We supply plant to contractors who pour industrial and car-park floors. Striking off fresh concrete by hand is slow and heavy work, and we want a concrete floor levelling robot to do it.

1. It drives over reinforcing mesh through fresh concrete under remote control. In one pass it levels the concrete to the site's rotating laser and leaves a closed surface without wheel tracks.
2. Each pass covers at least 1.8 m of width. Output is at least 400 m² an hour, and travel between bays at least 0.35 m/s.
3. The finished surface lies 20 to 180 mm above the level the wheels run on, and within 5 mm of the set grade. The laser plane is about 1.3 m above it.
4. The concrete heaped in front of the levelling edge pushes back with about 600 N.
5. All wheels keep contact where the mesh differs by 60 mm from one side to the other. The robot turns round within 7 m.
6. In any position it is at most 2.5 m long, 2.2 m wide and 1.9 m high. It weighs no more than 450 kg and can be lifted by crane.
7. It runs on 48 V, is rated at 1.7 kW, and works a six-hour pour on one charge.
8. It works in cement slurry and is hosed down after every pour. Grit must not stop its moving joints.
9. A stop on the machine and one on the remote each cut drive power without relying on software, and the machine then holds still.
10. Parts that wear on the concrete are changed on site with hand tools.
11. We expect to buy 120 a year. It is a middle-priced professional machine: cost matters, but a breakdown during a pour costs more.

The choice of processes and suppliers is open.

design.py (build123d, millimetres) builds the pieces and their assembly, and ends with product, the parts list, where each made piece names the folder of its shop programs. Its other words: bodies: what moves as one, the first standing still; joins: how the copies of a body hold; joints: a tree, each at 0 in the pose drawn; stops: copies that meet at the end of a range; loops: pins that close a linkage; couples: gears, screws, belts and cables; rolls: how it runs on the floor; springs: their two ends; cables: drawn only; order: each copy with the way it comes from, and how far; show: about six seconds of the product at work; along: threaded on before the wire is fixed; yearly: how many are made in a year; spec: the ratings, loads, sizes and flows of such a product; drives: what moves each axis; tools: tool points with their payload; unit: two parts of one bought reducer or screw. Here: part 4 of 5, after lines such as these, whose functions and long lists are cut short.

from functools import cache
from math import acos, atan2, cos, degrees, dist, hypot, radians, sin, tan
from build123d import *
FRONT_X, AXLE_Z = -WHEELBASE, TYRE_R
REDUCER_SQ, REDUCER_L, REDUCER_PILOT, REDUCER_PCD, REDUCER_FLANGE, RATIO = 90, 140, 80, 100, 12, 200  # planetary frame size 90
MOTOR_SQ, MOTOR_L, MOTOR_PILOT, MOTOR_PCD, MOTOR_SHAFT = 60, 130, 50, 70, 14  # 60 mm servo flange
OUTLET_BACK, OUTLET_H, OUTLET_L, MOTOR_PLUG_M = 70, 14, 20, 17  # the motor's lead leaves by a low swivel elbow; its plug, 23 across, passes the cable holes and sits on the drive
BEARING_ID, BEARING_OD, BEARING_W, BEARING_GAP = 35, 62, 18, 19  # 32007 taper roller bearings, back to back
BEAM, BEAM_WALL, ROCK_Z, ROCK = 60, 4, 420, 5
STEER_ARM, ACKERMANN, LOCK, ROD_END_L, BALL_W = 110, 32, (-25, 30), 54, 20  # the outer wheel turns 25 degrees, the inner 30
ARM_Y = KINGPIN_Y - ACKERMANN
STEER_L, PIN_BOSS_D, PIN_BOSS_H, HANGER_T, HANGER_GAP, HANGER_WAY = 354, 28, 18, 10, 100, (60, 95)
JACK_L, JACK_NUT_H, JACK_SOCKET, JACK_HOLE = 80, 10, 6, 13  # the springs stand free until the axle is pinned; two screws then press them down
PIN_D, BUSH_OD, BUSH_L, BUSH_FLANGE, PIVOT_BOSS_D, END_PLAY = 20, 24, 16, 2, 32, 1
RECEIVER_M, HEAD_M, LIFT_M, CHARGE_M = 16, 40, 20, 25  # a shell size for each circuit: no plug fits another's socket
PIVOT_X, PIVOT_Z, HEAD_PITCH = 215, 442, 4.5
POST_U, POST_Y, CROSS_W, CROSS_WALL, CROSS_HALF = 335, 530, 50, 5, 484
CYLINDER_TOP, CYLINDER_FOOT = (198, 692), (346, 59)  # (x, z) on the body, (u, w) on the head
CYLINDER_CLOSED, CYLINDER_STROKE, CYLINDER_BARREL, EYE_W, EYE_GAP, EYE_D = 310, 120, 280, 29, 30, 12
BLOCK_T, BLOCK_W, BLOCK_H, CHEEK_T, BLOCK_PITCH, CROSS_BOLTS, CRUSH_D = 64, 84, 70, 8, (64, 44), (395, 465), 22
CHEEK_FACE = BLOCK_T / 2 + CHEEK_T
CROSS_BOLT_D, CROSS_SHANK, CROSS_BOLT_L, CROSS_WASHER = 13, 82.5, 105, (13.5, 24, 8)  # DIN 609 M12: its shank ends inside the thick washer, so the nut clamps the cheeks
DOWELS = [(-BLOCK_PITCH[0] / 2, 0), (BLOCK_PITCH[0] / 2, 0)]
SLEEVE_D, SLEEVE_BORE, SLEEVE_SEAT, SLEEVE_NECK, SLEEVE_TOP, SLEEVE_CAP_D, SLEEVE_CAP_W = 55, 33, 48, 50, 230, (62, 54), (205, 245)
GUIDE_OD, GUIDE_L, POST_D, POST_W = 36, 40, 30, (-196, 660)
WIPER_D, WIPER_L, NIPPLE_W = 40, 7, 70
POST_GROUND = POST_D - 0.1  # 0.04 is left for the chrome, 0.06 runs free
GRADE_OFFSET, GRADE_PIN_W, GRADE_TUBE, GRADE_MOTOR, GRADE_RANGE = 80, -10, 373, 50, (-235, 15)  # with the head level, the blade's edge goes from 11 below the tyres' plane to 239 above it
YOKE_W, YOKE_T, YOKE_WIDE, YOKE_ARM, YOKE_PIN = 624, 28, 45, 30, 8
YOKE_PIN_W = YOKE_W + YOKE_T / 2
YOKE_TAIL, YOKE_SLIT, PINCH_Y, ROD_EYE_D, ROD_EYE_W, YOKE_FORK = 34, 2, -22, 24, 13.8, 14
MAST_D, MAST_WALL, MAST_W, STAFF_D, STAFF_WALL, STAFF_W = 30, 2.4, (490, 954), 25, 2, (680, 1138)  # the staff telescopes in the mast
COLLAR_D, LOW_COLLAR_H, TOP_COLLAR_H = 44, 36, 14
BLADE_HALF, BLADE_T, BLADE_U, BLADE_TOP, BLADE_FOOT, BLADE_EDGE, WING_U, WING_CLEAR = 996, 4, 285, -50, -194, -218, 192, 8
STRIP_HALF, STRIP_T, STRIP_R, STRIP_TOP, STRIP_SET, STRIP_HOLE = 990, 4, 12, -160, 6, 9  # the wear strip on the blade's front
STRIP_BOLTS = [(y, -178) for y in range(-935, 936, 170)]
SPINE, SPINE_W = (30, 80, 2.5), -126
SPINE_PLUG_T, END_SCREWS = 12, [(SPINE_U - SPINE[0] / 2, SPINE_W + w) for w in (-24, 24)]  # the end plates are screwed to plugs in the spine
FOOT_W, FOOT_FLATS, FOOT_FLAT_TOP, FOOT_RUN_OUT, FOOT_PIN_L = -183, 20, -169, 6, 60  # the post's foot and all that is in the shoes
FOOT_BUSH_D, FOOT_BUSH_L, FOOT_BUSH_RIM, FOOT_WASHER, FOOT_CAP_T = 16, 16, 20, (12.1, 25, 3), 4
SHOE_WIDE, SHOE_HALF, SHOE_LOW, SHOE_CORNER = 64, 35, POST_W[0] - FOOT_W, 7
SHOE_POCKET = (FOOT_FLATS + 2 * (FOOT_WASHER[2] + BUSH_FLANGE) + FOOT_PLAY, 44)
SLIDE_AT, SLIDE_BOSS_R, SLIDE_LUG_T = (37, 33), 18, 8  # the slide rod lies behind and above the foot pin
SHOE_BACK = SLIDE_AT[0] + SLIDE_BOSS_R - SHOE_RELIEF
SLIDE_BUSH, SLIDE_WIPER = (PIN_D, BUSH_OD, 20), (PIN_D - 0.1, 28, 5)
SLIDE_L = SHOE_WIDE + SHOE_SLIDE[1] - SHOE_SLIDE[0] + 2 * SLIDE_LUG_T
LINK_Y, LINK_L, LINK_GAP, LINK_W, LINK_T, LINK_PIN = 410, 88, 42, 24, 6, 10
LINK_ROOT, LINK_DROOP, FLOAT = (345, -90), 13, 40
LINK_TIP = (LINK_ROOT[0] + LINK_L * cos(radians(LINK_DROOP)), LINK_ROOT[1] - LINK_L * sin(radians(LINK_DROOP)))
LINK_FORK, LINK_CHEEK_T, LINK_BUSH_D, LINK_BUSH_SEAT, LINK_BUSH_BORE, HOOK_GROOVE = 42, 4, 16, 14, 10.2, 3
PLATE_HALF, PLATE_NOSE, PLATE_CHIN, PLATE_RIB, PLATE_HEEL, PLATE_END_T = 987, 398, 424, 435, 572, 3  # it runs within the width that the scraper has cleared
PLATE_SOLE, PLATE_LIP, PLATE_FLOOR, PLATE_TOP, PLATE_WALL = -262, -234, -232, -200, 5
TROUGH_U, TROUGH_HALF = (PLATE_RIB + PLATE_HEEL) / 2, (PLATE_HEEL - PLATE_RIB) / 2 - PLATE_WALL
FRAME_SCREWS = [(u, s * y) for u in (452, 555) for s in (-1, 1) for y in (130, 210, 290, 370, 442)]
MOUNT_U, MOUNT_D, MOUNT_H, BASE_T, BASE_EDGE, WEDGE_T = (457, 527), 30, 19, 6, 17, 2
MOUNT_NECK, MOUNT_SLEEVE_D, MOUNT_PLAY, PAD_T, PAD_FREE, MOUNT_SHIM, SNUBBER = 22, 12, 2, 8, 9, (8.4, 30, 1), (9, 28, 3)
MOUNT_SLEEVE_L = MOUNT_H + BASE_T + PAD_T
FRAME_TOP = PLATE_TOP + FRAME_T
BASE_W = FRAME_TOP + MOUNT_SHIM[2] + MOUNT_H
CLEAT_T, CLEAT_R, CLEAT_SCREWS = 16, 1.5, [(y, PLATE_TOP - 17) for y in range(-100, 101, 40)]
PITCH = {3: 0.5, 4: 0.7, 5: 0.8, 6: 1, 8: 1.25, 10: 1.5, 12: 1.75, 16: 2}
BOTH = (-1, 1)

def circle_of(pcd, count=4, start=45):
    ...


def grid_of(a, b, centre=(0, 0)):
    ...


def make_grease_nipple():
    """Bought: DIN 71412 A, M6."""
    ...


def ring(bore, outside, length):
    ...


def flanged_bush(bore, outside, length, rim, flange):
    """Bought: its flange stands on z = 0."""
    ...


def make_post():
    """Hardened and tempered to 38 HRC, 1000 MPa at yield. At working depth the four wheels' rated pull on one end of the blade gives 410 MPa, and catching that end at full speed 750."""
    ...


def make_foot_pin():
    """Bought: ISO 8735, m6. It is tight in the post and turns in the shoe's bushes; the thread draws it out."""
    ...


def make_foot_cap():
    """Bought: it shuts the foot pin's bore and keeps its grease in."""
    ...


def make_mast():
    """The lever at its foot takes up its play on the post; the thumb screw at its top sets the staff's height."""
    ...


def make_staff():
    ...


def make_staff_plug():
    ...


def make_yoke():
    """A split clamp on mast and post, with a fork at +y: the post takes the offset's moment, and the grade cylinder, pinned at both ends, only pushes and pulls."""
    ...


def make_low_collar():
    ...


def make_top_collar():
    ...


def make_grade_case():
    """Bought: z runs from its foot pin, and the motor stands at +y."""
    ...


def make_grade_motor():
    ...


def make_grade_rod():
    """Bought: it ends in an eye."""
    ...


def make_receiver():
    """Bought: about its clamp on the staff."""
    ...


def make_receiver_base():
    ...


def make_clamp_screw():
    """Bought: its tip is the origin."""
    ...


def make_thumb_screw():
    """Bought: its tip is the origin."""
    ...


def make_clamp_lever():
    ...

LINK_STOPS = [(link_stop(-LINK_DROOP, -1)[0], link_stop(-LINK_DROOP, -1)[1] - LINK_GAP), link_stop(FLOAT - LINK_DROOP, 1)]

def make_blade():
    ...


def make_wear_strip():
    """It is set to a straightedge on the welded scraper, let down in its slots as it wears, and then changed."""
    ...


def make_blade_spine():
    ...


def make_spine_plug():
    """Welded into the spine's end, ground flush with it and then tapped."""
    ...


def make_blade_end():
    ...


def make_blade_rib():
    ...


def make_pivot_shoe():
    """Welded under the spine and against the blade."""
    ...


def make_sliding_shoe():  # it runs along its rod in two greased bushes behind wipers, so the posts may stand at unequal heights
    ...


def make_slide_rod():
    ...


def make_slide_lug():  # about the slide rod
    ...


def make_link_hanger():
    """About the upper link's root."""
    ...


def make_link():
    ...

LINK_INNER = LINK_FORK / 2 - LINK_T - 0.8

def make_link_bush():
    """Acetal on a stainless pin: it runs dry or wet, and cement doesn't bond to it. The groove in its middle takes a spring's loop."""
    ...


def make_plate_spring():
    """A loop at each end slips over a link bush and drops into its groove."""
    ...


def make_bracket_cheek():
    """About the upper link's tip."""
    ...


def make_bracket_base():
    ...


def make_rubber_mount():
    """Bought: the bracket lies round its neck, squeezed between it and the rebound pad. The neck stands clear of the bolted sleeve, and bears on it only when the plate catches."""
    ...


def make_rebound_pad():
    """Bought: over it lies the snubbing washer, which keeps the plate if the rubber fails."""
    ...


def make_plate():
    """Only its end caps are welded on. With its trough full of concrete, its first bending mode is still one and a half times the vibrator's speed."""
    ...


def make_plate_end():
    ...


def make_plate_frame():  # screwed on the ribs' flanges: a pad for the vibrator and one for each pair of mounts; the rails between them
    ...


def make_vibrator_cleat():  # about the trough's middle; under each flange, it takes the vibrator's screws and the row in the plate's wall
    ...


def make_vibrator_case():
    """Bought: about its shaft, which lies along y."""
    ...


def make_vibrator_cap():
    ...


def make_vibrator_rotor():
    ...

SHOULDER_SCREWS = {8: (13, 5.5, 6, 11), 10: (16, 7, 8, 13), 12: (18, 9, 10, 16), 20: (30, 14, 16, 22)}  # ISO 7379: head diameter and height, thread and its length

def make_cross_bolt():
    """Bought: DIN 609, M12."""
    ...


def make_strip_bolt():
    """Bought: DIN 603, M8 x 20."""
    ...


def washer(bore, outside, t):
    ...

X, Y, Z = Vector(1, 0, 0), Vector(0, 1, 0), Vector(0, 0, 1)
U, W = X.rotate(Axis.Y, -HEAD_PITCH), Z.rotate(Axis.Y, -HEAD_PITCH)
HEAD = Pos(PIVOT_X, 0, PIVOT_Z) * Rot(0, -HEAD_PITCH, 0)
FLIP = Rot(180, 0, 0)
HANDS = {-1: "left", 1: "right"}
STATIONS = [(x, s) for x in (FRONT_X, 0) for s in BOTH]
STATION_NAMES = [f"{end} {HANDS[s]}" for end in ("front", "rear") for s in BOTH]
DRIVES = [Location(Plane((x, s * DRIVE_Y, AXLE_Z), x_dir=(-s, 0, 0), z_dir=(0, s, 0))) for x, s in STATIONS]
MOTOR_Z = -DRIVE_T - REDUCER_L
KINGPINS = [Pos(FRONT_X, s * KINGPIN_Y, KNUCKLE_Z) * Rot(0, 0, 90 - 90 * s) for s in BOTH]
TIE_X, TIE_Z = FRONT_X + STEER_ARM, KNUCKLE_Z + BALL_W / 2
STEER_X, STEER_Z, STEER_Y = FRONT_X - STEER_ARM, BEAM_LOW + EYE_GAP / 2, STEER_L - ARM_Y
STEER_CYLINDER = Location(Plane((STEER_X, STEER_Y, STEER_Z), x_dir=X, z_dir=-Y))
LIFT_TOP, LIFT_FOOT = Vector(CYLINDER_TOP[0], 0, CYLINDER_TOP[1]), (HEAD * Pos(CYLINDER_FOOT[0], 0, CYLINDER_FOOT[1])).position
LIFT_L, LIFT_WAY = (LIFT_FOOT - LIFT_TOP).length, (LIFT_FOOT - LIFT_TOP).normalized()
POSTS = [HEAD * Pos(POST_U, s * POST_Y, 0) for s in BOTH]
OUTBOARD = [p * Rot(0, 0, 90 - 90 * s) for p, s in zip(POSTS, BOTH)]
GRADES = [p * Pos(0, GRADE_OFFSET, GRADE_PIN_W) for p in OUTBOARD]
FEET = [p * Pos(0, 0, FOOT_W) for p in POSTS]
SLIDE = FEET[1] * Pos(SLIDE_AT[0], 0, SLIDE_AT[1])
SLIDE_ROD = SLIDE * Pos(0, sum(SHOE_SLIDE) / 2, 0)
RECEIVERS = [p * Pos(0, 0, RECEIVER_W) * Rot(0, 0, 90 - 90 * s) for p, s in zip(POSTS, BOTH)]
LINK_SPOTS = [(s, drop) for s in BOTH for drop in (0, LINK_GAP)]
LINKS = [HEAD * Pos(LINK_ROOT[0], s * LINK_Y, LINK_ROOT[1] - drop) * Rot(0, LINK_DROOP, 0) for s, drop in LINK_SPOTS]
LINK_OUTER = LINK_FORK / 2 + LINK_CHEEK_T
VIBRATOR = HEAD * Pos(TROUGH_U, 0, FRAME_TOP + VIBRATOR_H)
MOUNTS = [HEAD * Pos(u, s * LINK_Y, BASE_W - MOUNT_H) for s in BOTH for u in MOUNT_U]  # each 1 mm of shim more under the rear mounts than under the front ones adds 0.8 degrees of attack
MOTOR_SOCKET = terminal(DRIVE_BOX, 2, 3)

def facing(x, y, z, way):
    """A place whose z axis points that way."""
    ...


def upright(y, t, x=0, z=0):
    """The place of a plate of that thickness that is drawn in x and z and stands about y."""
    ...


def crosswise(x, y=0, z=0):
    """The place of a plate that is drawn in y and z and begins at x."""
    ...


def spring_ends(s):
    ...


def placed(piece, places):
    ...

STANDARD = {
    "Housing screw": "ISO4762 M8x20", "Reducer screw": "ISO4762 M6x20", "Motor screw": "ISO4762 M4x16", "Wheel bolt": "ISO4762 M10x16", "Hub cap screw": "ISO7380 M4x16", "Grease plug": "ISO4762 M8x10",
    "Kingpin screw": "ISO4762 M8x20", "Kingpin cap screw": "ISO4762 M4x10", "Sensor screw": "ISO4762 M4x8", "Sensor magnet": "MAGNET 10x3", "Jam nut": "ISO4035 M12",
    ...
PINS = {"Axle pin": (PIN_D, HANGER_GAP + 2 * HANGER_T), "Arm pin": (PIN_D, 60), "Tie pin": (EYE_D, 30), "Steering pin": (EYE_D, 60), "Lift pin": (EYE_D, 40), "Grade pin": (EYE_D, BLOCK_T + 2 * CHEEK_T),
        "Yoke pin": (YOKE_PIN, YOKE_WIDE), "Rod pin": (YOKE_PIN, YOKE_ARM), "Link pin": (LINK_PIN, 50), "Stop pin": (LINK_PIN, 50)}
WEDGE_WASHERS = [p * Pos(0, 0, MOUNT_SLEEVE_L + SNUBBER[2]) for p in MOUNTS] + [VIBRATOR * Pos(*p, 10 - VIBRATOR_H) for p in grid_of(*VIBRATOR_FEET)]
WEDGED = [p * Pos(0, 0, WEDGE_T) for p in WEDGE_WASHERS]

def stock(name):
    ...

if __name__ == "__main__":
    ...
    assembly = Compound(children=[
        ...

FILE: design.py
        *placed(ring(POST_D, GUIDE_OD, GUIDE_L), [p * Pos(0, 0, w) for p in POSTS for w in (WIPER_L - BLOCK_H / 2, SLEEVE_TOP - GUIDE_L)]),  # Guide bush
        *placed(ring(POST_GROUND, WIPER_D, WIPER_L), [p * Pos(0, 0, w) for p in POSTS for w in (-BLOCK_H / 2, SLEEVE_CAP_W[1] - WIPER_L)]),  # Wiper
        *placed(make_grease_nipple(), [p * facing(SLEEVE_D / 2, 0, NIPPLE_W, X) for p in POSTS] + [SLIDE * Pos(0, 0, SLIDE_BOSS_R)]),  # Grease nipple
        *placed(stock("Block dowel"), [p * facing(k * CHEEK_FACE, y, w, -X * k) for p in OUTBOARD for k in BOTH for y, w in DOWELS]),  # Block dowel
        *placed(stock("Block screw"), [p * facing(k * CHEEK_FACE, y, w, X * k) for p in OUTBOARD for k in BOTH for y, w in grid_of(*BLOCK_PITCH)]),  # Block screw
        *placed(make_cross_bolt(), [HEAD * facing(POST_U + CHEEK_FACE, s * y, 0, X) for s in BOTH for y in CROSS_BOLTS]),  # Cross bolt
        *placed(washer(*CROSS_WASHER), [HEAD * facing(POST_U - CHEEK_FACE, s * y, 0, -X) for s in BOTH for y in CROSS_BOLTS]),  # Cross washer
        *placed(stock("Cross nut"), [HEAD * facing(POST_U - CHEEK_FACE - CROSS_WASHER[2], s * y, 0, -X) for s in BOTH for y in CROSS_BOLTS]),  # Cross nut
        *placed(make_grade_case(), GRADES),  # Grade case
        *placed(make_grade_motor(), GRADES),  # Grade motor
        *placed(make_grade_rod(), GRADES),  # Grade rod
        *placed(stock("Grade pin"), [HEAD * facing(POST_U + CHEEK_FACE, s * (POST_Y + GRADE_OFFSET), GRADE_PIN_W, X) for s in BOTH]),  # Grade pin
        *placed(stock("Eye pin nut"), [HEAD * facing(POST_U - CHEEK_FACE, s * (POST_Y + GRADE_OFFSET), GRADE_PIN_W, -X) for s in BOTH]),  # Eye pin nut
        *placed(make_post(), POSTS),  # Post
        *placed(make_mast(), OUTBOARD),  # Mast
        *placed(make_staff(), POSTS),  # Staff
        *placed(make_staff_plug(), [p * Pos(0, 0, STAFF_W[1]) for p in POSTS]),  # Staff plug
        *placed(make_yoke(), [p * Pos(0, 0, YOKE_W) for p in OUTBOARD]),  # Yoke
        *placed(stock("Yoke pin"), [p * facing(YOKE_WIDE / 2, 0, YOKE_PIN_W, X) for p in POSTS]),  # Yoke pin
        *placed(stock("Rod pin"), [p * facing(YOKE_ARM / 2, s * GRADE_OFFSET, YOKE_PIN_W, X) for p, s in zip(POSTS, BOTH)]),  # Rod pin
        *placed(stock("Yoke nut"), [p * facing(-wide / 2, s * y, YOKE_PIN_W, -X) for p, s in zip(POSTS, BOTH) for wide, y in ((YOKE_WIDE, 0), (YOKE_ARM, GRADE_OFFSET))]),  # Yoke nut
        *placed(stock("Pinch screw"), [p * facing(YOKE_WIDE / 2, PINCH_Y, YOKE_PIN_W, X) for p in OUTBOARD]),  # Pinch screw
        *placed(make_low_collar(), [p * Pos(0, 0, MAST_W[0]) * Rot(0, 0, 180) for p in OUTBOARD]),  # Low collar
        *placed(make_clamp_lever(), [p * Location(Plane((STAFF_D / 2, 0, MAST_W[0] + LOW_COLLAR_H / 2), x_dir=Z, z_dir=X)) for p in OUTBOARD]),  # Clamp lever
        *placed(make_top_collar(), [p * Pos(0, 0, MAST_W[1] - TOP_COLLAR_H) for p in OUTBOARD]),  # Top collar
        *placed(make_thumb_screw(), [p * facing(-STAFF_D / 2, 0, MAST_W[1] - TOP_COLLAR_H / 2, -X) for p in OUTBOARD]),  # Thumb screw
        *placed(make_receiver(), RECEIVERS),  # Receiver
        *placed(make_receiver_base(), RECEIVERS),  # Receiver base
        *placed(make_clamp_screw(), [r * Location(Plane((-STAFF_D / 2, 0, 0), x_dir=Z, z_dir=-X)) for r in RECEIVERS]),  # Clamp screw

        HEAD * make_blade(),  # Blade-1
        HEAD * Pos(BLADE_U + SPINE[0] / 2, 0, SPINE_W) * make_blade_spine(),  # Blade spine-1
        *placed(make_spine_plug(), [HEAD * upright(s * (BLADE_HALF - SPINE_PLUG_T / 2), SPINE_PLUG_T) for s in BOTH]),  # Spine plug
        *placed(make_blade_end(), [HEAD * upright(s * (BLADE_HALF + BLADE_T / 2), BLADE_T) for s in BOTH]),  # Blade end
        *placed(stock("Blade end screw"), [HEAD * facing(u, s * (BLADE_HALF + BLADE_T), w, Y * s) for s in BOTH for u, w in END_SCREWS]),  # Blade end screw
        HEAD * upright(0, BLADE_T) * make_blade_rib(),  # Blade rib-1
        HEAD * make_wear_strip(),  # Wear strip-1
        *placed(make_strip_bolt(), [HEAD * crosswise(BLADE_U - BLADE_T - STRIP_T, *p) * FLIP for p in STRIP_BOLTS]),  # Strip bolt
        *placed(stock("Strip nut"), [HEAD * crosswise(BLADE_U, *p) for p in STRIP_BOLTS]),  # Strip nut
        FEET[0] * make_pivot_shoe(),  # Pivot shoe-1
        FEET[1] * make_sliding_shoe(),  # Sliding shoe-1
        *placed(ring(*SLIDE_BUSH), [SLIDE * facing(0, k * (SHOE_WIDE / 2 - SLIDE_WIPER[2]), 0, -Y * k) for k in BOTH]),  # Slide bush
        *placed(ring(*SLIDE_WIPER), [SLIDE * facing(0, k * SHOE_WIDE / 2, 0, -Y * k) for k in BOTH]),  # Slide wiper
        SLIDE_ROD * facing(0, 0, 0, Y) * make_slide_rod(),  # Slide rod-1
        *placed(make_slide_lug(), [SLIDE_ROD * upright(k * (SLIDE_L - SLIDE_LUG_T) / 2, SLIDE_LUG_T) for k in BOTH]),  # Slide lug
        *placed(washer(*SNUBBER), [SLIDE_ROD * facing(0, k * SLIDE_L / 2, 0, Y * k) for k in BOTH]),  # Slide washer
        *placed(stock("Slide screw"), [SLIDE_ROD * facing(0, k * (SLIDE_L / 2 + SNUBBER[2]), 0, Y * k) for k in BOTH]),  # Slide screw
        *placed(make_foot_pin(), [p * facing(0, 0, 0, X) for p in FEET]),  # Foot pin
        *placed(flanged_bush(EYE_D + 0.06, FOOT_BUSH_D, FOOT_BUSH_L, FOOT_BUSH_RIM, BUSH_FLANGE), [p * facing(k * SHOE_POCKET[0] / 2, 0, 0, -X * k) for p in FEET for k in BOTH]),  # Foot bush
        *placed(washer(*FOOT_WASHER), [p * facing(k * FOOT_FLATS / 2, 0, 0, X * k) for p in FEET for k in BOTH]),  # Foot washer
        *placed(stock("Foot seal"), [p * facing(k * (SHOE_POCKET[0] - BUSH_FLANGE) / 2, 0, 0, X * k) for p in FEET for k in BOTH]),  # Foot seal
        *placed(make_foot_cap(), [FEET[0] * facing(SHOE_HALF, 0, 0, X), FEET[1] * facing(SHOE_BACK, 0, 0, X), FEET[1] * facing(-SHOE_HALF, 0, 0, -X)]),  # Foot cap
        *placed(make_link_hanger(), [HEAD * upright(s * LINK_Y + k * (LINK_OUTER - LINK_CHEEK_T / 2), LINK_CHEEK_T, *LINK_ROOT) for s in BOTH for k in BOTH]),  # Link hanger
        *placed(make_link(), [p * upright(k * (LINK_INNER + LINK_T / 2), LINK_T) for p in LINKS for k in BOTH]),  # Link
        *placed(make_link_bush(), [p * facing(x, 0, 0, Y) for p in LINKS for x in (0, LINK_L)]),  # Link bush
        *placed(stock("Link pin"), [p * facing(x, -s * LINK_OUTER, 0, -Y * s) for p, (s, _) in zip(LINKS, LINK_SPOTS) for x in (0, LINK_L)]),  # Link pin
        *placed(stock("Link nut"), [p * facing(x, s * LINK_OUTER, 0, Y * s) for p, (s, _) in zip(LINKS, LINK_SPOTS) for x in (0, LINK_L)]),  # Link nut
        *placed(stock("Stop pin"), [HEAD * facing(LINK_ROOT[0] + u, s * (LINK_Y - LINK_OUTER), LINK_ROOT[1] + w, -Y * s) for s in BOTH for u, w in LINK_STOPS]),  # Stop pin
        *placed(stock("Stop nut"), [HEAD * facing(LINK_ROOT[0] + u, s * (LINK_Y + LINK_OUTER), LINK_ROOT[1] + w, Y * s) for s in BOTH for u, w in LINK_STOPS]),  # Stop nut
        *placed(make_plate_spring(), [Location(Plane(start, x_dir=Y.cross(way), z_dir=way)) for start, _, way in map(spring_ends, BOTH)]),  # Plate spring
        *placed(make_bracket_cheek(), [HEAD * upright(s * LINK_Y + k * (LINK_OUTER - LINK_CHEEK_T / 2), LINK_CHEEK_T, *LINK_TIP) for s in BOTH for k in BOTH]),  # Bracket cheek
        *placed(make_bracket_base(), [HEAD * Pos(0, s * LINK_Y, BASE_W) for s in BOTH]),  # Bracket base
        *placed(washer(*MOUNT_SHIM), [p * FLIP for p in MOUNTS]),  # Mount shim
        *placed(make_rubber_mount(), MOUNTS),  # Rubber mount
        *placed(washer(MOUNT_SHIM[0], MOUNT_SLEEVE_D, MOUNT_SLEEVE_L), MOUNTS),  # Mount sleeve
        *placed(make_rebound_pad(), [p * Pos(0, 0, MOUNT_SLEEVE_L - PAD_FREE) for p in MOUNTS]),  # Rebound pad
        *placed(washer(*SNUBBER), [p * Pos(0, 0, MOUNT_SLEEVE_L) for p in MOUNTS]),  # Snubbing washer
        *placed(ring(8.7, 13.5, WEDGE_T), WEDGE_WASHERS),  # Wedge washer
        *placed(stock("Mount screw"), WEDGED[:4]),  # Mount screw
        HEAD * make_plate(),  # Plate-1
        *placed(make_plate_end(), [HEAD * upright(s * (PLATE_HALF + PLATE_END_T / 2), PLATE_END_T) for s in BOTH]),  # Plate end
        HEAD * Pos(0, 0, PLATE_TOP) * make_plate_frame(),  # Plate frame-1
        *placed(stock("Frame screw"), [HEAD * Pos(*p, FRAME_TOP) for p in FRAME_SCREWS]),  # Frame screw
        *placed(make_vibrator_cleat(), [HEAD * Pos(TROUGH_U, 0, 0) * Rot(0, 0, 90 - 90 * k) for k in BOTH]),  # Vibrator cleat
        *placed(stock("Cleat screw"), [HEAD * facing(u, y, w, X * k) for u, k in zip((PLATE_RIB, PLATE_HEEL), BOTH) for y, w in CLEAT_SCREWS]),  # Cleat screw
        VIBRATOR * make_vibrator_case(),  # Vibrator case-1
        *placed(make_vibrator_cap(), [VIBRATOR * facing(0, 0, 0, Y * s) for s in BOTH]),  # Vibrator cap
        VIBRATOR * make_vibrator_rotor(),  # Vibrator rotor-1
        *placed(stock("Vibrator screw"), WEDGED[4:]),  # Vibrator screw
    ])


# ---------------------------------------------------------------- The product
def each(name, count, first=1):
    return [f"{name}-{k}" for k in range(first, first + count)]


def batch(k, **counts):
    """The k-th set of copies of these pieces, with so many in a set."""
    return [copy for name, count in counts.items() for copy in each(name.replace("_", " "), count, k * count + 1)]


def made(material, finish, *names):
    return {name: {"folder": name.lower().replace(" ", "_"), "material": material, "finish": finish} for name in names}


def bought(name, finish, material, grams, *threads):
    return {"bought": name, "finish": finish, "material": material, "grams": grams, **({"threads": list(threads)} if threads else {})}


def thread(male, d, z0, z1, at=(0, 0), pitch=None):
    return {"male": male, "d": d, "pitch": pitch or PITCH[d], "from": [*at, z0], "to": [*at, z1]}


def connector(socket, nut, plug, d, what, grams, mate="cable plug"):
    """A panel socket with its nut, and the plug or cap that is screwed on to it."""
    return {socket: bought(f"keyed panel socket M{d} x 1.5, {what}, IP67", "zinc steel", "zinc", grams, thread(True, d, 0, -16, pitch=1.5), thread(True, d, 4, 16, pitch=1)),
            nut: bought(f"panel nut M{d} x 1.5", "zinc steel", "steel", d / 2, thread(False, d, 0, 5, pitch=1.5)),
            plug: bought(f"{mate} for socket M{d}, {what}, IP67", "black plastic", "PA6", grams if "plug" in mate else 8, thread(False, d, 5, 16.5, pitch=1))}


STEEL, SHEET, ALLOY = "mild steel S235", "steel DC01", "aluminium 6061-T6"
ORANGE, GREY, BLACK, SILVER = "#f8641e paint", "#66788a paint", "#17191c paint", "aluminium"
REDUCER = "planetary reducer 200:1, frame 90, 160 N m, splined shaft, sealed motor flange, IP65"
SERVO = "servo motor 48 V 250 W 3000 rpm with brake, encoder, swivel outlet and flying lead, IP67"
CYLINDER = "electric screw cylinder 48 V 150 W 4 kN, stroke 120, self-locking, with potentiometer and end switches, IP66"
GRADE = "electric ball screw cylinder 48 V 80 W 1 kN, stroke 250, with brake, multi-turn absolute encoder and end switches, IP65"
VIBRATION = "vibration motor 48 V 120 W 3000 rpm 1 kN, IP66"
LASER = "laser receiver 360 degrees 24 V with mast clamp"
PUCK = "puck aerial 433 MHz, M16 stud"
CONTACTOR = "sealed DC contactor 48 V 100 A with mirror contact, coil 24 V 4 W"
MOUNT = "captive rubber mount 30 x 19 with neck 22 and steel sleeve for M8, 55 Shore A"
LARGE_WASHER = "washer ISO 7094 for M8, 9 x 28 x 3"
TAPER, BALL_END = "taper roller bearing 32007, 35 x 62 x 18", "rod end M12 male, wide ball, bore 12"

BLACKENED, STAINLESS = ("Wheel bolt", "Mount screw", "Sensor magnet"), ("Link pin", "Stop pin")

pieces = {
    **made(STEEL, BLACK, "Chassis side", "Front wall", "Wing", "Battery pan", "Bay floor", "Axle channel", "Axle hanger", "Spring bridge", "Spring seat", "Front eye bar", "Rear eye bar", "Wall lug", "Wall rib", "Nose roof", "Sill",
           "Steering stop", "Left knuckle guard", "Right knuckle guard",
           "Drive plate", "Axle beam", "Axle boss", "Kingpin boss", "Steering lug", "Pin boss", "Knuckle top", "Knuckle gusset", "Arm fork", "Arm boss", "Head deck", "Deck lug",
           "Blade", "Blade spine", "Spine plug", "Blade end", "Blade rib", "Pivot shoe", "Sliding shoe", "Slide lug", "Link hanger", "Bracket cheek", "Bracket base", "Hub cap"),
    **made("structural steel S355", BLACK, "Lift arm", "Cross beam", "Crush tube", "Guide cheek"),
    **made("wear steel 450 HB", BLACK, "Wear strip"),
    **made(STEEL, GREY, "Rear wall"),  # masked off from the black chassis, and coated like the panels
    **made(STEEL, "zinc steel", "Kingpin cap", "Tie rod", "Spring cup"),
    **made(STEEL, "#5c4237 paint", "Sleeve"),
    **made(SHEET, ORANGE, "Lid top", "Left lid side", "Right lid side"),
    **made(SHEET, GREY, "Front panel", "Nose side", "Left flank", "Right flank", "Flank shelf", "Hatch"),
    **made(SHEET, BLACK, "Motor guard"),
    **made(SHEET, "zinc steel", "Control tray", "Tray rail"),
    **made("steel C45", "zinc steel", "Hub housing"),
    **made("alloy steel 42CrMo4", "chrome", "Post"),
    **made("hardened shaft steel", "chrome", "Slide rod"),
    **made("alloy steel 42CrMo4", "zinc steel", "Hub", "Kingpin"),
    **made(ALLOY, SILVER, "Guide block", "Sleeve cap", "Mast", "Staff", "Yoke", "Low collar", "Top collar", "Link", "Vibrator cleat"),
    **made("aluminium 5052-H32", BLACK, "Rating plate"),
    **made("aluminium 6063-T6", "#989ca2 paint", "Plate"),
    **made(ALLOY, "#989ca2 paint", "Plate end", "Plate frame"),
    **made("acetal (POM)", "black plastic", "Link bush"),
    **made("foam", "black rubber", "Hatch gasket"),
    **made("spring steel", "#c8202a paint", "Axle spring"),
    **made("stainless steel 304", "stainless steel", "Plate spring"),
    **made("FR4", "green plastic", "Controller board"),
    **{name: {"bought": size, "finish": "black rubber" if "ORING" in size else "blackened steel" if name in BLACKENED else "zinc steel"} for name, size in STANDARD.items()},
    **{name: {"bought": f"shoulder screw ISO 7379 {d} x {length}", "finish": "stainless steel" if name in STAINLESS else "zinc steel", "material": "stainless steel" if name in STAINLESS else "steel",
              "threads": [thread(True, SHOULDER_SCREWS[d][2], -length, -length - SHOULDER_SCREWS[d][3])]} for name, (d, length) in PINS.items()},
    "Tyre": bought("all-terrain tyre 23 x 9-12", "#4b4844 rubber", "rubber", 9000),
    "Rim": bought("steel rim 12 x 8, 4 x M10 on PCD 80", BLACK, "steel", 5500),
    "Bearing cone": bought(TAPER, "steel", "steel", 135),
    "Bearing cup": bought(TAPER, "steel", "steel", 90),
    "Shaft seal": bought("double-lip shaft seal 45 x 62 x 8 NBR", "black rubber", "rubber NBR", 20),
    "Locknut": bought("bearing locknut M35 x 1.5, self-locking", "steel", "steel", 60, thread(False, BEARING_ID, 0, 8, pitch=1.5)),
    "Reducer case": bought(REDUCER, "dark grey paint", "steel", 3100, *[thread(False, 4, -REDUCER_L, 12 - REDUCER_L, p) for p in circle_of(MOTOR_PCD)]),
    "Reducer output": bought(REDUCER, "steel", "steel", 1200),
    "Reducer input": bought(REDUCER, "steel", "steel", 800),
    "Servo stator": bought(SERVO, BLACK, "aluminium", 1380),
    "Motor outlet": bought(SERVO, BLACK, "aluminium", 20),
    "Motor plug": bought("keyed hybrid cable plug M17 x 1, screened, IP67", "black plastic", "PA6", 25, thread(False, MOTOR_PLUG_M, 5, 16.5, pitch=1)),
    "Servo rotor": bought(SERVO, "steel", "steel", 400),
    "Angle sensor": bought("magnetic absolute angle sensor 24 V IP67", "black plastic", "PBT-GF30", 40),
    "Rod end": bought(BALL_END, "zinc steel", "steel", 70, {"male": True, "d": 12, "pitch": PITCH[12], "from": [21, 0, 0], "to": [ROD_END_L, 0, 0]}),
    "Rod end ball": bought(BALL_END, "steel", "steel", 25),
    "Pivot bush": bought("flanged sintered bronze bush 20 x 24 x 16", "bronze", "sintered bronze", 20),
    "Guide bush": bought("sintered bronze bush 30 x 36 x 40", "bronze", "sintered bronze", 85),
    "Cross bolt": bought("fitted bolt DIN 609 M12 x 105, 8.8", "zinc steel", "steel", 120, thread(True, 12, -CROSS_SHANK, -CROSS_BOLT_L)),
    "Cross washer": bought("washer DIN 7989 for M12, 13.5 x 24 x 8", "zinc steel", "steel", 19),
    "Axle bush": bought("flanged wrapped bronze bush with graphite pockets 20 x 23 x 30, 40 MPa moving", "bronze", "phosphor bronze", 30),
    "Jack nut": bought("hexagon weld nut DIN 929 M12", BLACK, "steel", 14, thread(False, 12, 0, JACK_NUT_H)),
    "Cable clamp": bought("twin cable clamp 8 and 4", "black plastic", "PA6", 6),
    "Wiper": bought("metal-cased mud wiper 30 x 40 x 7 NBR", "black rubber", "rubber NBR", 9),
    "Grease nipple": bought("grease nipple DIN 71412 A M6", "zinc steel", "steel", 3, thread(True, 6, 0, -5.5)),

    "Cylinder gear case": bought(CYLINDER, "#26282e paint", "aluminium", 1200),
    "Cylinder barrel": bought(CYLINDER, SILVER, "aluminium", 1600),
    "Cylinder rod": bought(CYLINDER, "chrome", "steel", 450),
    "Grade case": bought(GRADE, BLACK, "aluminium", 2000),
    "Grade motor": bought(GRADE, "#d5d9de paint", "steel", 450),
    "Grade rod": bought(GRADE, BLACK, "aluminium", 700),
    "Receiver": bought(LASER, "#8c1622 plastic", "PC", 800),
    "Receiver base": bought(LASER, BLACK, "aluminium", 450, {"male": False, "d": 8, "pitch": PITCH[8], "from": [-28, 0, 0], "to": [-STAFF_D / 2, 0, 0]}),
    "Clamp screw": bought("tommy screw M8 x 25", "stainless steel", "stainless steel", 40, thread(True, 8, 0, 25)),
    "Clamp lever": bought("clamping lever M6 x 13", "black plastic", "steel", 30, thread(True, 6, 0, 13)),
    "Thumb screw": bought("wing screw DIN 316 M6 x 12", "stainless steel", "stainless steel", 9, thread(True, 6, 0, 12)),
    "Rubber mount": bought(MOUNT, "black rubber", "rubber NR", 13),
    "Mount sleeve": bought(MOUNT, "zinc steel", "steel", 15),
    "Rebound pad": bought("rebound pad 12 x 30 x 9 for a captive rubber mount", "black rubber", "rubber NR", 6),
    "Snubbing washer": bought(LARGE_WASHER, "blackened steel", "steel", 13),
    "Mount shim": bought("shim washer 8.4 x 30 x 1", "stainless steel", "stainless steel", 5),
    "Panel washer": bought("thick washer DIN 7349 for M4, 4.3 x 12 x 1.6, 200 HV", "zinc steel", "steel", 1.2),
    "Tray washer": bought("thick washer DIN 7349 for M6, 6.4 x 17 x 3, 200 HV", "zinc steel", "steel", 4.6),
    "Strip bolt": bought("cup square bolt DIN 603 M8 x 20, 8.8", "zinc steel", "steel", 14, thread(True, 8, -5, -20)),
    "Wedge washer": bought("wedge-locking washer pair for M8, 8.7 x 13.5 x 2", "stainless steel", "stainless steel", 1.2),
    "Foot pin": bought("hardened dowel pin with extracting thread ISO 8735 12 x 60", "steel", "bearing steel 100Cr6", 50),
    "Foot bush": bought("flanged sintered bronze bush 12 x 16 x 16", "bronze", "sintered bronze", 11),
    "Foot washer": bought("stainless pin washer ISO 8738, 12 x 25 x 3", "stainless steel", "stainless steel", 9),
    "Foot cap": bought("metal-cased end cap 16 x 4 NBR", "black rubber", "rubber NBR", 1.5),
    "Slide bush": bought("sintered bronze bush 20 x 24 x 20", "bronze", "sintered bronze", 19),
    "Slide wiper": bought("metal-cased mud wiper 20 x 28 x 5 NBR", "black rubber", "rubber NBR", 4),
    "Slide washer": bought(LARGE_WASHER, "blackened steel", "steel", 13),
    "Vibrator case": bought(VIBRATION, "#e0764a paint", "aluminium", 1900),
    "Vibrator cap": bought(VIBRATION, "stainless steel", "stainless steel", 100),
    "Vibrator rotor": bought(VIBRATION, "steel", "steel", 1100),
    "Eye bolt": bought("lifting eye bolt DIN 580 M10", "zinc steel", "steel", 100, thread(True, 10, 0, -17)),
    "Stop button": bought("emergency stop button 22 mm, 2 NC, IP65", "#d8202c plastic", "PA6", 60, thread(True, 22, 0, -14, pitch=1.5)),
    "Reset button": bought("push button 22 mm, 1 NO, IP65", "#d8202c plastic", "PA6", 40, thread(True, 22, 0, -14, pitch=1.5)),
    "Button nut": bought("panel nut M22 x 1.5", "black plastic", "PA6", 3, thread(False, 22, 0, 6, pitch=1.5)),
    "Aerial": bought(PUCK, "#efe4a8 plastic", "ASA", 20),
    "Aerial base": bought(PUCK, BLACK, "aluminium", 30, thread(True, 16, 0, -14, pitch=1.5)),
    "Aerial nut": bought("panel nut M16 x 1.5", "zinc steel", "steel", 8, thread(False, 16, 0, 5, pitch=1.5)),
    "Battery": bought("LiFePO4 battery pack 48 V 90 Ah with BMS, protection, thermistors and switched charging port, IP67", "#23395d paint", "steel", 45000),
    "Servo drive": bought("servo drive 48 V 10 A, 20 A peak, CAN, with brake output, potted, cooled through its base", "dark grey paint", "aluminium", 550,
                          thread(True, MOTOR_PLUG_M, MOTOR_SOCKET[2] + 4, MOTOR_SOCKET[2] + 16, MOTOR_SOCKET[:2], 1)),
    "Safety relay": bought("safety relay 24 V 2 W, two channels with cross-fault detection, monitored reset and feedback loop, 2 NO 6 A, ISO 13849 category 4", "#e8b820 plastic", "PA6", 250),
    "Contactor": bought(f"{CONTACTOR}, with precharge", "black plastic", "PBT-GF30", 450),
    "Second contactor": bought(CONTACTOR, "black plastic", "PBT-GF30", 420),
    "Distribution block": bought("two-pole fused distribution block 100 A", "grey plastic", "PA6", 350),
    "Main fuse": bought("covered fuse holder with 80 A 58 V fuse", "black plastic", "PA6", 120),
    "Charge fuse": bought("covered fuse holder with 30 A 58 V fuse", "black plastic", "PA6", 120),
    "Converter": bought("DC converter 48 V to 24 V 6 A, fused", SILVER, "aluminium", 450),
    "Radio": bought("radio control receiver 24 V, CAN, with two stop relays, 200 m", "#e8b820 plastic", "PA6", 300),
    "Gyroscope": bought("gyroscope module 24 V, CAN", "#2a58a8 paint", "aluminium", 100),
    "Level sensor": bought("two-axis inclinometer 24 V, CAN with 120 ohm termination, IP67", BLACK, "aluminium", 120),
    "Cylinder driver": bought("twin DC motor driver 48 V 2 x 10 A, CAN", "dark grey paint", "aluminium", 300),
    "Vibrator driver": bought("brushless motor driver 48 V 10 A, CAN", "dark grey paint", "aluminium", 300),
    **connector("Socket", "Socket nut", "Plug", RECEIVER_M, "4 poles 5 A", 20),
    **connector("Head socket", "Head socket nut", "Head plug", HEAD_M, "37 poles 13 A, screened", 160, "elbow plug with gland for conduit 24"),
    **connector("Lift socket", "Lift socket nut", "Lift plug", LIFT_M, "7 poles 15 A", 35),
    **connector("Charge socket", "Charge socket nut", "Charge cap", CHARGE_M, "2 shrouded poles 35 A and pilot", 55, "screw cap"),
    "Junction": bought("divisible tee for conduit 24, with two cable glands, IP67", "#8a909c plastic", "PA6", 120),
    "Lid seal": bought("self-adhesive EPDM sponge strip 10 x 8, 3250 long", "black rubber", "foam", 60),
    "Drain valve": bought("duckbill drain valve for a 10 mm hole", "black rubber", "rubber EPDM", 2),
    "Roof plug": bought("blanking grommet 30 for 2 mm sheet", "black rubber", "rubber EPDM", 8),
    "Grommet": bought("split sealing grommet 30 for 4 mm sheet, cable 8", "black rubber", "rubber EPDM", 10),
    "Twin grommet": bought("split sealing grommet 30 for 4 mm sheet, cables 8 and 4", "black rubber", "rubber EPDM", 10),
    "Small grommet": bought("split sealing grommet 30 for 4 mm sheet, cable 6", "black rubber", "rubber EPDM", 10),
    "Hanger grommet": bought("cable grommet 48 x 60 for 10 mm plate", "black rubber", "rubber EPDM", 24),
    "Small window trim": bought("edge trim for 5 mm plate, 305 long", "black rubber", "rubber EPDM", 15),
    "Large window trim": bought("edge trim for 5 mm plate, 885 long", "black rubber", "rubber EPDM", 45),
    "Top trim": bought("edge trim with steel clip core for 5 mm plate, 155 long", "black rubber", "rubber EPDM", 8),
    "Conduit clip": bought("snap clip for conduit 24", "black plastic", "PA6", 6),
    "Staff plug": bought("ribbed tube plug 25", "#c9ccd0 plastic", "LDPE", 4),
    "Isolator": bought("battery isolator switch 48 V 150 A", "black plastic", "PA6", 200),
}

bodies = {
    "chassis": ["Chassis side-1"],
    "axle": ["Axle beam-1", "Axle boss-1", "Steering lug-1", "Pin boss-1", "Steering pin-1", "Steering nut-4", *each("Bearing cup", 4, 9), *each("Shaft seal", 2, 5),
             *batch(0, Spring_seat=2, Steering_stop=2, Cable_clamp=2, Cable_clamp_screw=2, Kingpin_boss=2, Axle_bush=2, Axle_seal=2, Kingpin_cap=2, Angle_sensor=2, Kingpin_cap_screw=6, Sensor_screw=4)],
    **{f"{HANDS[s]} knuckle": batch(k, Drive_plate=1, Hub_housing=1, Bearing_cup=2, Shaft_seal=1, Reducer_case=1, Servo_stator=1, Motor_outlet=1, Housing_screw=4, Reducer_screw=4, Motor_screw=4, Kingpin=1, Knuckle_top=1,
                                    Knuckle_gusset=2, Knuckle_guard_screw=4, Sensor_magnet=1, Kingpin_screw=4, Rod_end_ball=1, Tie_pin=1, Steering_nut=1) + batch(k + 4, Bearing_cone=2, Locknut=1)
       + [f"{HANDS[s].title()} knuckle guard-1"] + ["Pin boss-2", "Steering pin-2", "Steering nut-3"] * (s < 0) for k, s in enumerate(BOTH)},
    "tie rod": batch(0, Tie_rod=1, Rod_end=2, Jam_nut=2),
    **{f"{name} cylinder": batch(k, Cylinder_gear_case=1, Cylinder_barrel=1) for k, name in enumerate(("steering", "lift"))},
    **{f"{name} rod": batch(k, Cylinder_rod=1) for k, name in enumerate(("steering", "lift"))},
    **{f"{name} wheel": batch(k, Tyre=1, Rim=1, Hub=1, Hub_cap=1, Bearing_cone=2, Locknut=1, Reducer_output=1, Wheel_bolt=4, Hub_cap_screw=4, Grease_plug=1) for k, name in enumerate(STATION_NAMES)},
    **{f"{name} rotor": batch(k, Servo_rotor=1, Reducer_input=1) for k, name in enumerate(STATION_NAMES)},
    "head frame": ["Lift pin-2", *each("Eye pin nut", 3, 2), *each("Pivot bush", 4), *each("Unit screw", 6, 35), "Junction-1",
                   *batch(0, Lift_arm=2, Arm_boss=2, Cross_beam=1, Head_deck=1, Deck_lug=2, Level_sensor=1, Guide_cheek=4, Guide_block=2, Sleeve=2, Sleeve_cap=2, Guide_bush=4, Wiper=4, Grease_nipple=2, Block_screw=16, Block_dowel=8,
                          Crush_tube=4, Cross_bolt=4, Cross_washer=4, Cross_nut=4, Conduit_clip=2, Grade_case=2, Grade_motor=2, Grade_pin=2)],
    **{f"{HANDS[s]} post": batch(k, Post=1, Grade_rod=1, Mast=1, Staff=1, Staff_plug=1, Yoke=1, Yoke_pin=1, Rod_pin=1, Yoke_nut=2, Pinch_screw=1, Low_collar=1, Clamp_lever=1, Top_collar=1, Thumb_screw=1, Receiver=1, Receiver_base=1,
                                 Clamp_screw=1, Foot_pin=1, Foot_washer=2) for k, s in enumerate(BOTH)},
    "sliding shoe": ["Grease nipple-3", *each("Foot cap", 2, 2), *batch(0, Sliding_shoe=1, Slide_bush=2, Slide_wiper=2), *batch(1, Foot_bush=2, Foot_seal=2)],
    "scraper": batch(0, Blade=1, Blade_spine=1, Spine_plug=2, Blade_end=2, Blade_end_screw=4, Blade_rib=1, Wear_strip=1, Strip_bolt=len(STRIP_BOLTS), Strip_nut=len(STRIP_BOLTS), Pivot_shoe=1, Foot_bush=2, Foot_seal=2, Foot_cap=1,
                     Slide_lug=2, Slide_rod=1, Slide_washer=2, Slide_screw=2, Link_hanger=4, Stop_pin=4, Stop_nut=4) + each("Link pin", 8)[::2] + each("Link nut", 8)[::2]
    + each("Plate spring", 2),
    **{f"link {k + 1}": batch(k, Link=2, Link_bush=2) for k in range(4)},
    "plate": batch(0, Plate=1, Plate_end=2, Plate_frame=1, Frame_screw=len(FRAME_SCREWS), Vibrator_cleat=2, Cleat_screw=12, Bracket_cheek=4, Bracket_base=2, Mount_shim=4, Rubber_mount=4, Mount_sleeve=4, Rebound_pad=4,
                   Snubbing_washer=4, Mount_screw=4, Wedge_washer=8, Vibrator_case=1, Vibrator_cap=2, Vibrator_screw=4)
    + each("Link pin", 8)[1::2] + each("Link nut", 8)[1::2],  # the plate shakes up to 0.8 mm; the mounts take its knocks, and the links swing with it
    "eccentric": ["Vibrator rotor-1"],
}


def joined(how, first, *others):
    return [[first, other, how] for other in others]


def paired(how, firsts, seconds):
    """Each of the seconds with its share of the firsts."""
    return [[copy, seconds[k * len(seconds) // len(firsts)], how] for k, copy in enumerate(firsts)]


# Steel is MIG welded; lid, flanks and the aluminium plate's end caps are TIG welded. Screws with no lock nut or wedge washer take thread locker.
# Hub and kingpin covers take liquid sealant, and the flanks are bedded on it.
joins = [
    *[j for k in (1, 2) for j in joined("weld", f"Chassis side-{k}", "Front wall-1", "Rear wall-1", "Battery pan-1", "Axle channel-1", "Axle hanger-1", "Axle hanger-2", "Spring bridge-1", "Front eye bar-1", "Nose roof-1", "Wall rib-1",
                                           f"Wing-{k}", f"Bay floor-{k}")],
    *joined("weld", "Nose roof-1", "Front wall-1", "Battery pan-1"), *paired("weld", each("Wing", 2), each("Bay floor", 2)), *paired("weld", each("Flank shelf", 2), ["Left flank-1", "Right flank-1"]),
    *joined("weld", "Rear wall-1", "Rear eye bar-1", "Wall rib-1", *each("Wall lug", 2), *each("Bay floor", 2)),
    *paired("weld", each("Sill", 2), each("Bay floor", 2)), *joined("weld", "Axle channel-1", *each("Drive plate", 2, 3)),
    *joined("weld", "Spring bridge-1", *each("Jack nut", 2)),
    *joined("weld", "Axle beam-1", "Axle boss-1", "Steering lug-1", *each("Kingpin boss", 2), *each("Spring seat", 2), *each("Steering stop", 2)),
    *paired("weld", each("Pin boss", 2), ["Steering lug-1", "Knuckle top-1"]),
    *paired("weld", each("Knuckle top", 2), each("Drive plate", 2)), *paired("weld", each("Knuckle gusset", 4), each("Drive plate", 2)), *paired("weld", each("Knuckle gusset", 4), each("Knuckle top", 2)),
    *joined("weld", "Lid top-1", "Left lid side-1", "Right lid side-1"),
    *joined("weld", "Cross beam-1", "Head deck-1", *each("Lift arm", 2), *each("Crush tube", 4)), *joined("weld", "Head deck-1", *each("Deck lug", 2), *each("Lift arm", 2)), *paired("weld", each("Arm boss", 2), each("Lift arm", 2)),
    *joined("weld", "Blade-1", "Blade spine-1", "Blade rib-1", "Pivot shoe-1"), *joined("weld", "Blade spine-1", "Pivot shoe-1", *each("Spine plug", 2), *each("Slide lug", 2), *each("Link hanger", 4)),
    *paired("weld", each("Bracket cheek", 4), each("Bracket base", 2)),
    *joined("weld", "Plate-1", *each("Plate end", 2)),
    *paired("press", each("Bearing cup", 12), each("Hub housing", 4) + each("Kingpin boss", 2)), *paired("press", each("Shaft seal", 6), each("Hub housing", 4) + each("Kingpin boss", 2)),
    *paired("press", each("Bearing cone", 12), each("Hub", 4) + each("Kingpin", 2)),
    *joined("press", "Axle boss-1", *each("Axle bush", 2)), *paired("press", each("Pivot bush", 4), each("Arm boss", 2)), *paired("press", each("Foot pin", 2), each("Post", 2)),
    *joined("press", "Pivot shoe-1", *each("Foot bush", 2), "Foot cap-1"), *joined("press", "Sliding shoe-1", *each("Foot bush", 2, 3), *each("Foot cap", 2, 2), *each("Slide bush", 2), *each("Slide wiper", 2)),
    *paired("press", each("Guide bush", 4), each("Sleeve", 2)), *paired("press", each("Sleeve", 2), each("Guide block", 2)), *paired("press", each("Sleeve cap", 2), each("Sleeve", 2)),
    *paired("press", each("Wiper", 4), ["Sleeve-1", "Sleeve cap-1", "Sleeve-2", "Sleeve cap-2"]), *paired("press", each("Block dowel", 8), each("Guide block", 2)),
    *[[link, bush, "press"] for k in range(4) for link in batch(k, Link=2) for bush in batch(k, Link_bush=2)],
    *paired("press", each("Clinch nut", 8), ["Front panel-1", "Left flank-1", "Front panel-1", "Right flank-1"]), *joined("press", "Control tray-1", *each("Clinch nut", 10, 9), *each("Standoff", 4)),
    *joined("press", "Battery pan-1", *each("Battery nut", 4)), *[j for k in (0, 1) for j in joined("press", f"Tray rail-{k + 1}", *each("Tray nut", 4)[k::2])],
    *paired("clamp", each("Top trim", 2), each("Chassis side", 2)), *paired("clamp", each("Yoke", 2), each("Mast", 2)),
    *paired("press", each("Tyre", 4), each("Rim", 4)),  # the beads are stretched on to their seats, and the air holds them there
    *paired("press", each("Staff plug", 2), each("Staff", 2)),  # the plug grips by its ribs, which are not drawn
    *paired("glue", each("Sensor magnet", 2), each("Kingpin", 2)), *joined("glue", "Lid seal-1", "Lid top-1", "Left lid side-1", "Right lid side-1"), *joined("glue", "Hatch gasket-1", "Hatch-1"),
]


def hinge(name, on, moves, at, axis, span=None, **more):
    return {"name": name, "type": "hinge", "on": on, "moves": moves, "at": at, "axis": axis, **({"range": span} if span else {}), **more}


def slide(name, on, moves, at, axis, span=None):
    return {"name": name, "type": "slide", "on": on, "moves": moves, "at": at, "axis": axis, **({"range": span} if span else {})}


def steering_travel(angle):
    return (Vector(-STEER_ARM, ACKERMANN).rotate(Axis.Z, angle) - Vector(-STEER_ARM, STEER_L + ACKERMANN)).length - STEER_L


def lift_angle(length):
    top, foot = dist(CYLINDER_TOP, (PIVOT_X, PIVOT_Z)), hypot(*CYLINDER_FOOT)
    spread = lambda l: degrees(acos((top ** 2 + foot ** 2 - l ** 2) / (2 * top * foot)))
    return spread(LIFT_L) - spread(length)


CARRIERS = ["left knuckle", "right knuckle", "chassis", "chassis"]
LIFT_ENDS = (CYLINDER_CLOSED, CYLINDER_CLOSED + CYLINDER_STROKE)
joints = [
    hinge("axle rock", "chassis", "axle", (FRONT_X, 0, ROCK_Z), X, (-ROCK, ROCK)),
    hinge("left steering", "axle", "left knuckle", KINGPINS[0].position, Z, LOCK),
    hinge("right steering", "axle", "right knuckle", KINGPINS[1].position, Z),
    hinge("tie rod", "left knuckle", "tie rod", (TIE_X, -ARM_Y, TIE_Z), Z),
    hinge("steering cylinder swing", "axle", "steering cylinder", STEER_CYLINDER.position, Z),
    slide("steering cylinder", "steering cylinder", "steering rod", STEER_CYLINDER.position, -Y, [steering_travel(angle) for angle in LOCK]),
    *[hinge(f"{name} wheel", on, f"{name} wheel", d.position, -Y) for name, on, d in zip(STATION_NAMES, CARRIERS, DRIVES)],
    *[hinge(f"{name} rotor", on, f"{name} rotor", (d * Pos(0, 0, MOTOR_Z)).position, -Y) for name, on, d in zip(STATION_NAMES, CARRIERS, DRIVES)],
    hinge("head lift", "chassis", "head frame", HEAD.position, -Y, (lift_angle(LIFT_ENDS[1]), lift_angle(LIFT_ENDS[0]))),
    hinge("lift cylinder swing", "chassis", "lift cylinder", LIFT_TOP, Y),
    slide("lift cylinder", "lift cylinder", "lift rod", LIFT_TOP, LIFT_WAY, [l - LIFT_L for l in LIFT_ENDS]),
    *[slide(f"{HANDS[s]} grade", "head frame", f"{HANDS[s]} post", p.position, W, GRADE_RANGE) for s, p in zip(BOTH, POSTS)],
    hinge("scraper roll", "left post", "scraper", FEET[0].position, U),
    slide("shoe slide", "scraper", "sliding shoe", SLIDE.position, Y),
    hinge("plate float", "scraper", "link 2", LINKS[1].position, -Y, (0, FLOAT)),
    *[hinge(f"link {k + 1}", "scraper", f"link {k + 1}", LINKS[k].position, -Y) for k in (0, 2, 3)],
    hinge("plate pin", "link 2", "plate", (LINKS[1] * Pos(LINK_L, 0, 0)).position, -Y),
    hinge("vibrator", "plate", "eccentric", VIBRATOR.position, Y),
]
loops = [
    {"between": ["tie rod", "right knuckle"], "at": (TIE_X, ARM_Y, TIE_Z), "axis": Z},
    {"between": ["steering rod", "left knuckle"], "at": (STEER_X, -ARM_Y, STEER_Z), "axis": Z},
    {"between": ["lift rod", "head frame"], "at": LIFT_FOOT, "axis": Y},
    {"between": ["sliding shoe", "right post"], "at": FEET[1].position, "axis": U},
    *[{"between": [f"link {k + 1}", "plate"], "at": (LINKS[k] * Pos(LINK_L, 0, 0)).position, "axis": Y} for k in (0, 2, 3)],
]
drives = [
    *[{"joint": f"{name} wheel", "by": batch(k, Servo_stator=1, Servo_rotor=1), "rated": 140, "peak": 280, "speed": 80, "brake": True} for k, name in enumerate(STATION_NAMES)],  # 0.8 N m x 200 x 0.88; 0.4 m/s
    {"joint": "steering cylinder", "by": ["Cylinder barrel-1", "Cylinder rod-1"], "rated": 2500, "peak": 4000, "speed": 25, "brake": True},
    {"joint": "lift cylinder", "by": ["Cylinder barrel-2", "Cylinder rod-2"], "rated": 2500, "peak": 4000, "speed": 25, "brake": True},
    *[{"joint": f"{HANDS[s]} grade", "by": batch(k, Grade_case=1, Grade_rod=1), "rated": 1000, "peak": 2000, "speed": 50, "brake": True} for k, s in enumerate(BOTH)],
    {"joint": "vibrator", "by": ["Vibrator case-1", "Vibrator rotor-1"], "rated": 0.38, "peak": 1, "speed": 18000},
]


def put(copies, way=None, travel=60, **more):
    return {"put": [copies] if isinstance(copies, str) else copies, **({"from": way, "travel": travel} if way is not None else {}), **more}


def group(name, *steps):
    return {"group": name, "steps": list(steps)}


def both_sides(name, count, travel=60, first=1, inward=False):
    """So many copies from the left, and as many from the right."""
    return [put(each(name, count, first + k * count), Y * (-s if inward else s), travel) for k, s in enumerate(BOTH)]


def bearing(k, way, travel):
    return put(batch(k, Bearing_cone=1, Bearing_cup=1), way, travel)


def hub_unit(k):
    out = Y * STATIONS[k][1]
    return group(f"hub unit {k + 1}", put(batch(k, Hub_housing=1)), bearing(2 * k + 1, out, 40), put(batch(k, Shaft_seal=1), out, 20), put(batch(k, Hub=1), out, 90), bearing(2 * k, -out, 45),
                 put(batch(k, Locknut=1), -out, 25), put(batch(k, Hub_cap=1), out, 10), put(batch(k, Hub_cap_screw=4, Grease_plug=1), out, 20))


def wheel_drive(k):
    out = Y * STATIONS[k][1]
    return [hub_unit(k), put(f"@hub unit {k + 1}", out, 20), put(batch(k, Housing_screw=4), -out, 25),
            group(f"gear motor {k + 1}", put(batch(k, Reducer_case=1, Reducer_output=1, Reducer_input=1)), put(batch(k, Servo_stator=1, Motor_outlet=1, Servo_rotor=1), -out, 40), put(batch(k, Motor_screw=4), -out, 150)),
            put(f"@gear motor {k + 1}", path=[-out * 62, -Z * 150]), put(batch(k, Reducer_screw=4), -out, 130)]


def knuckle(k):
    return [group(f"knuckle {k + 1}", put(batch(k, Knuckle_top=1)), put(batch(k, Drive_plate=1), -Z), put(batch(k, Knuckle_gusset=2), -Z, 150), *[put("Pin boss-2", Z, 20)] * (k == 0),
                  put(batch(k, Kingpin=1), Z, 20), put(batch(k, Kingpin_screw=4), -Z, 150), put(batch(k, Sensor_magnet=1), Z, 10), *wheel_drive(k),
                  put(f"{HANDS[BOTH[k]].title()} knuckle guard-1", -Z, 140), *[put(batch(2 * k + j, Knuckle_guard_screw=2), X * s, 20) for j, s in enumerate(BOTH)])]


def kingpin(k):
    return [bearing(2 * k + 8, -Z, 40), put(batch(k + 4, Shaft_seal=1), -Z, 20), put(f"@knuckle {k + 1}", -Z, 90), bearing(2 * k + 9, Z, 45), put(batch(k + 4, Locknut=1), Z, 30),
            put(batch(k, Kingpin_cap=1), Z, 10), put(batch(k, Kingpin_cap_screw=3), Z, 20), put(batch(k, Angle_sensor=1), Z, 20), put(batch(k, Sensor_screw=2), Z, 25)]


def guide(k):
    """It comes on to the beam with its front cheek only, so no fork is pushed over anything."""
    out, (front, rear) = Y * BOTH[k], (2 * k, 2 * k + 1)[::BOTH[k]]
    cheek = lambda j, way: [put(batch(j, Guide_cheek=1), way, 20), put(batch(j, Block_screw=4), way, 35)]
    return [group(f"cap {k + 1}", put(batch(k, Sleeve_cap=1)), put(batch(2 * k + 1, Wiper=1), W, 20)),
            group(f"guide {k + 1}", put(batch(k, Guide_block=1)), put(batch(k, Sleeve=1), W, 80), put(batch(2 * k, Guide_bush=1), -W, 55), put(batch(2 * k, Wiper=1), -W, 20), put(batch(2 * k + 1, Guide_bush=1), W, 50),
                  put(f"@cap {k + 1}", W, 35), put(batch(k, Grease_nipple=1), U, 20), put(batch(front, Block_dowel=2), -U, 25), put(batch(rear, Block_dowel=2), U, 25), *cheek(front, -U), put(batch(k, Post=1), -W, 710)),
            put(f"@guide {k + 1}", -U, 90), *cheek(rear, U), put(batch(k, Cross_bolt=2), U, 115), put(batch(k, Cross_washer=2), -U, 30), put(batch(k, Cross_nut=2), -U, 25),
            put(batch(k, Grade_case=1, Grade_motor=1, Grade_rod=1), out, 60), put(batch(k, Grade_pin=1), U, 105), put(batch(k + 2, Eye_pin_nut=1), -U, 25)]


def mast(k):
    back = U * -BOTH[k]
    return [put(batch(k, Low_collar=1), W, 180), put(batch(k, Mast=1), W, 180), put(batch(k, Clamp_lever=1), -back, 25), put(batch(k, Yoke=1), W, 560), put(batch(k, Yoke_pin=1, Rod_pin=1), U, 65), put(batch(k, Yoke_nut=2), -U, 20),
            put(batch(k, Pinch_screw=1), -back, 50), put(batch(k, Top_collar=1), W, 30), put(batch(k, Staff=1), W, 290), put(batch(k, Thumb_screw=1), back, 15), put(batch(k, Receiver=1, Receiver_base=1), W, 240),
            put(batch(k, Clamp_screw=1), back, 30), put(batch(k, Staff_plug=1), W, 20)]


def foot_bushes(k):
    """They are drawn into their seats from inside the shoe's pocket; the O-rings go round their flanges."""
    return [put(f"Foot {part}-{2 * k + j + 1}", path=[U * -s * FOOT_BUSH_L, -W * 40]) for part in ("bush", "seal") for j, s in enumerate(BOTH)]


def linkage(k):
    """The slack spring is threaded on to a bush of each pair of links; the pins stretch it."""
    link, bush, lift = each("Link", 4, 4 * k + 1), each("Link bush", 4, 4 * k + 1), spring_ends(BOTH[k])[2] * -1.5
    return group(f"linkage {k + 1}", put(link[0]), put(bush[:2], Y, 20), put(f"Plate spring-{k + 1}", path=[lift, Y * 40]), put(link[1], Y, 20),
                 put(bush[3], path=[lift, Y * 50]), put(link[2], -Y, 20), put(bush[2], Y, 20), put(link[3], Y, 20))


def link_pins(end):
    return [put([f"Link {part}-{4 * k + 2 * j + end}" for j in (0, 1)], Y * s * way, travel) for k, s in enumerate(BOTH) for part, way, travel in (("pin", -1, 70), ("nut", 1, 20))]


order = [
    put("Battery pan-1"), put("Axle channel-1", -Z, 100), put(each("Axle hanger", 2), Z, 20), *both_sides("Chassis side", 1, 220), put("Spring bridge-1", -Y, 330), put(each("Jack nut", 2), Z, 30),
    put("Front wall-1", -X), put("Nose roof-1", Z, 120), put("Front eye bar-1", Z), *both_sides("Bay floor", 1, 220), *both_sides("Wing", 1, 220), put("Rear wall-1", X), put("Wall rib-1", Z), put("Rear eye bar-1", Z),
    put(each("Wall lug", 2), X), *both_sides("Sill", 1), *both_sides("Drive plate", 1, first=3), put(each("Battery nut", 4), -Z, 20), put(each("Hanger grommet", 2), path=[X * 20, -Z * 200]),
    *wheel_drive(2), *wheel_drive(3), put("Motor guard-1", -Z, 100), put(each("Guard screw", 2), -X, 20), put(each("Guard screw", 2, 3), X, 20),
    *knuckle(0), *knuckle(1),
    group("tie rod", put("Tie rod-1"), *both_sides("Jam nut", 1, 10), *[put(batch(k, Rod_end=1, Rod_end_ball=1), Y * s, 30) for k, s in enumerate(BOTH)]),
    group("front axle", put("Axle beam-1"), put("Axle boss-1", X, 80), *both_sides("Kingpin boss", 1), put(each("Spring seat", 2), Z), put(["Steering lug-1", *each("Steering stop", 2)], -Z), put("Pin boss-1", -Z),
          *[put(f"Axle {part}-{k + 1}", X * s, 40) for part in ("bush", "seal") for k, s in enumerate(BOTH)], put(each("Cable clamp", 2), X, 20), put(each("Cable clamp screw", 2), X, 25),
          *kingpin(0), *kingpin(1), put("@tie rod", X, 60), put(each("Tie pin", 2), Z, 55), put(each("Steering nut", 2), -Z, 25), put(each("Axle spring", 2), Z, 30), put(each("Spring cup", 2), Z, 30)),
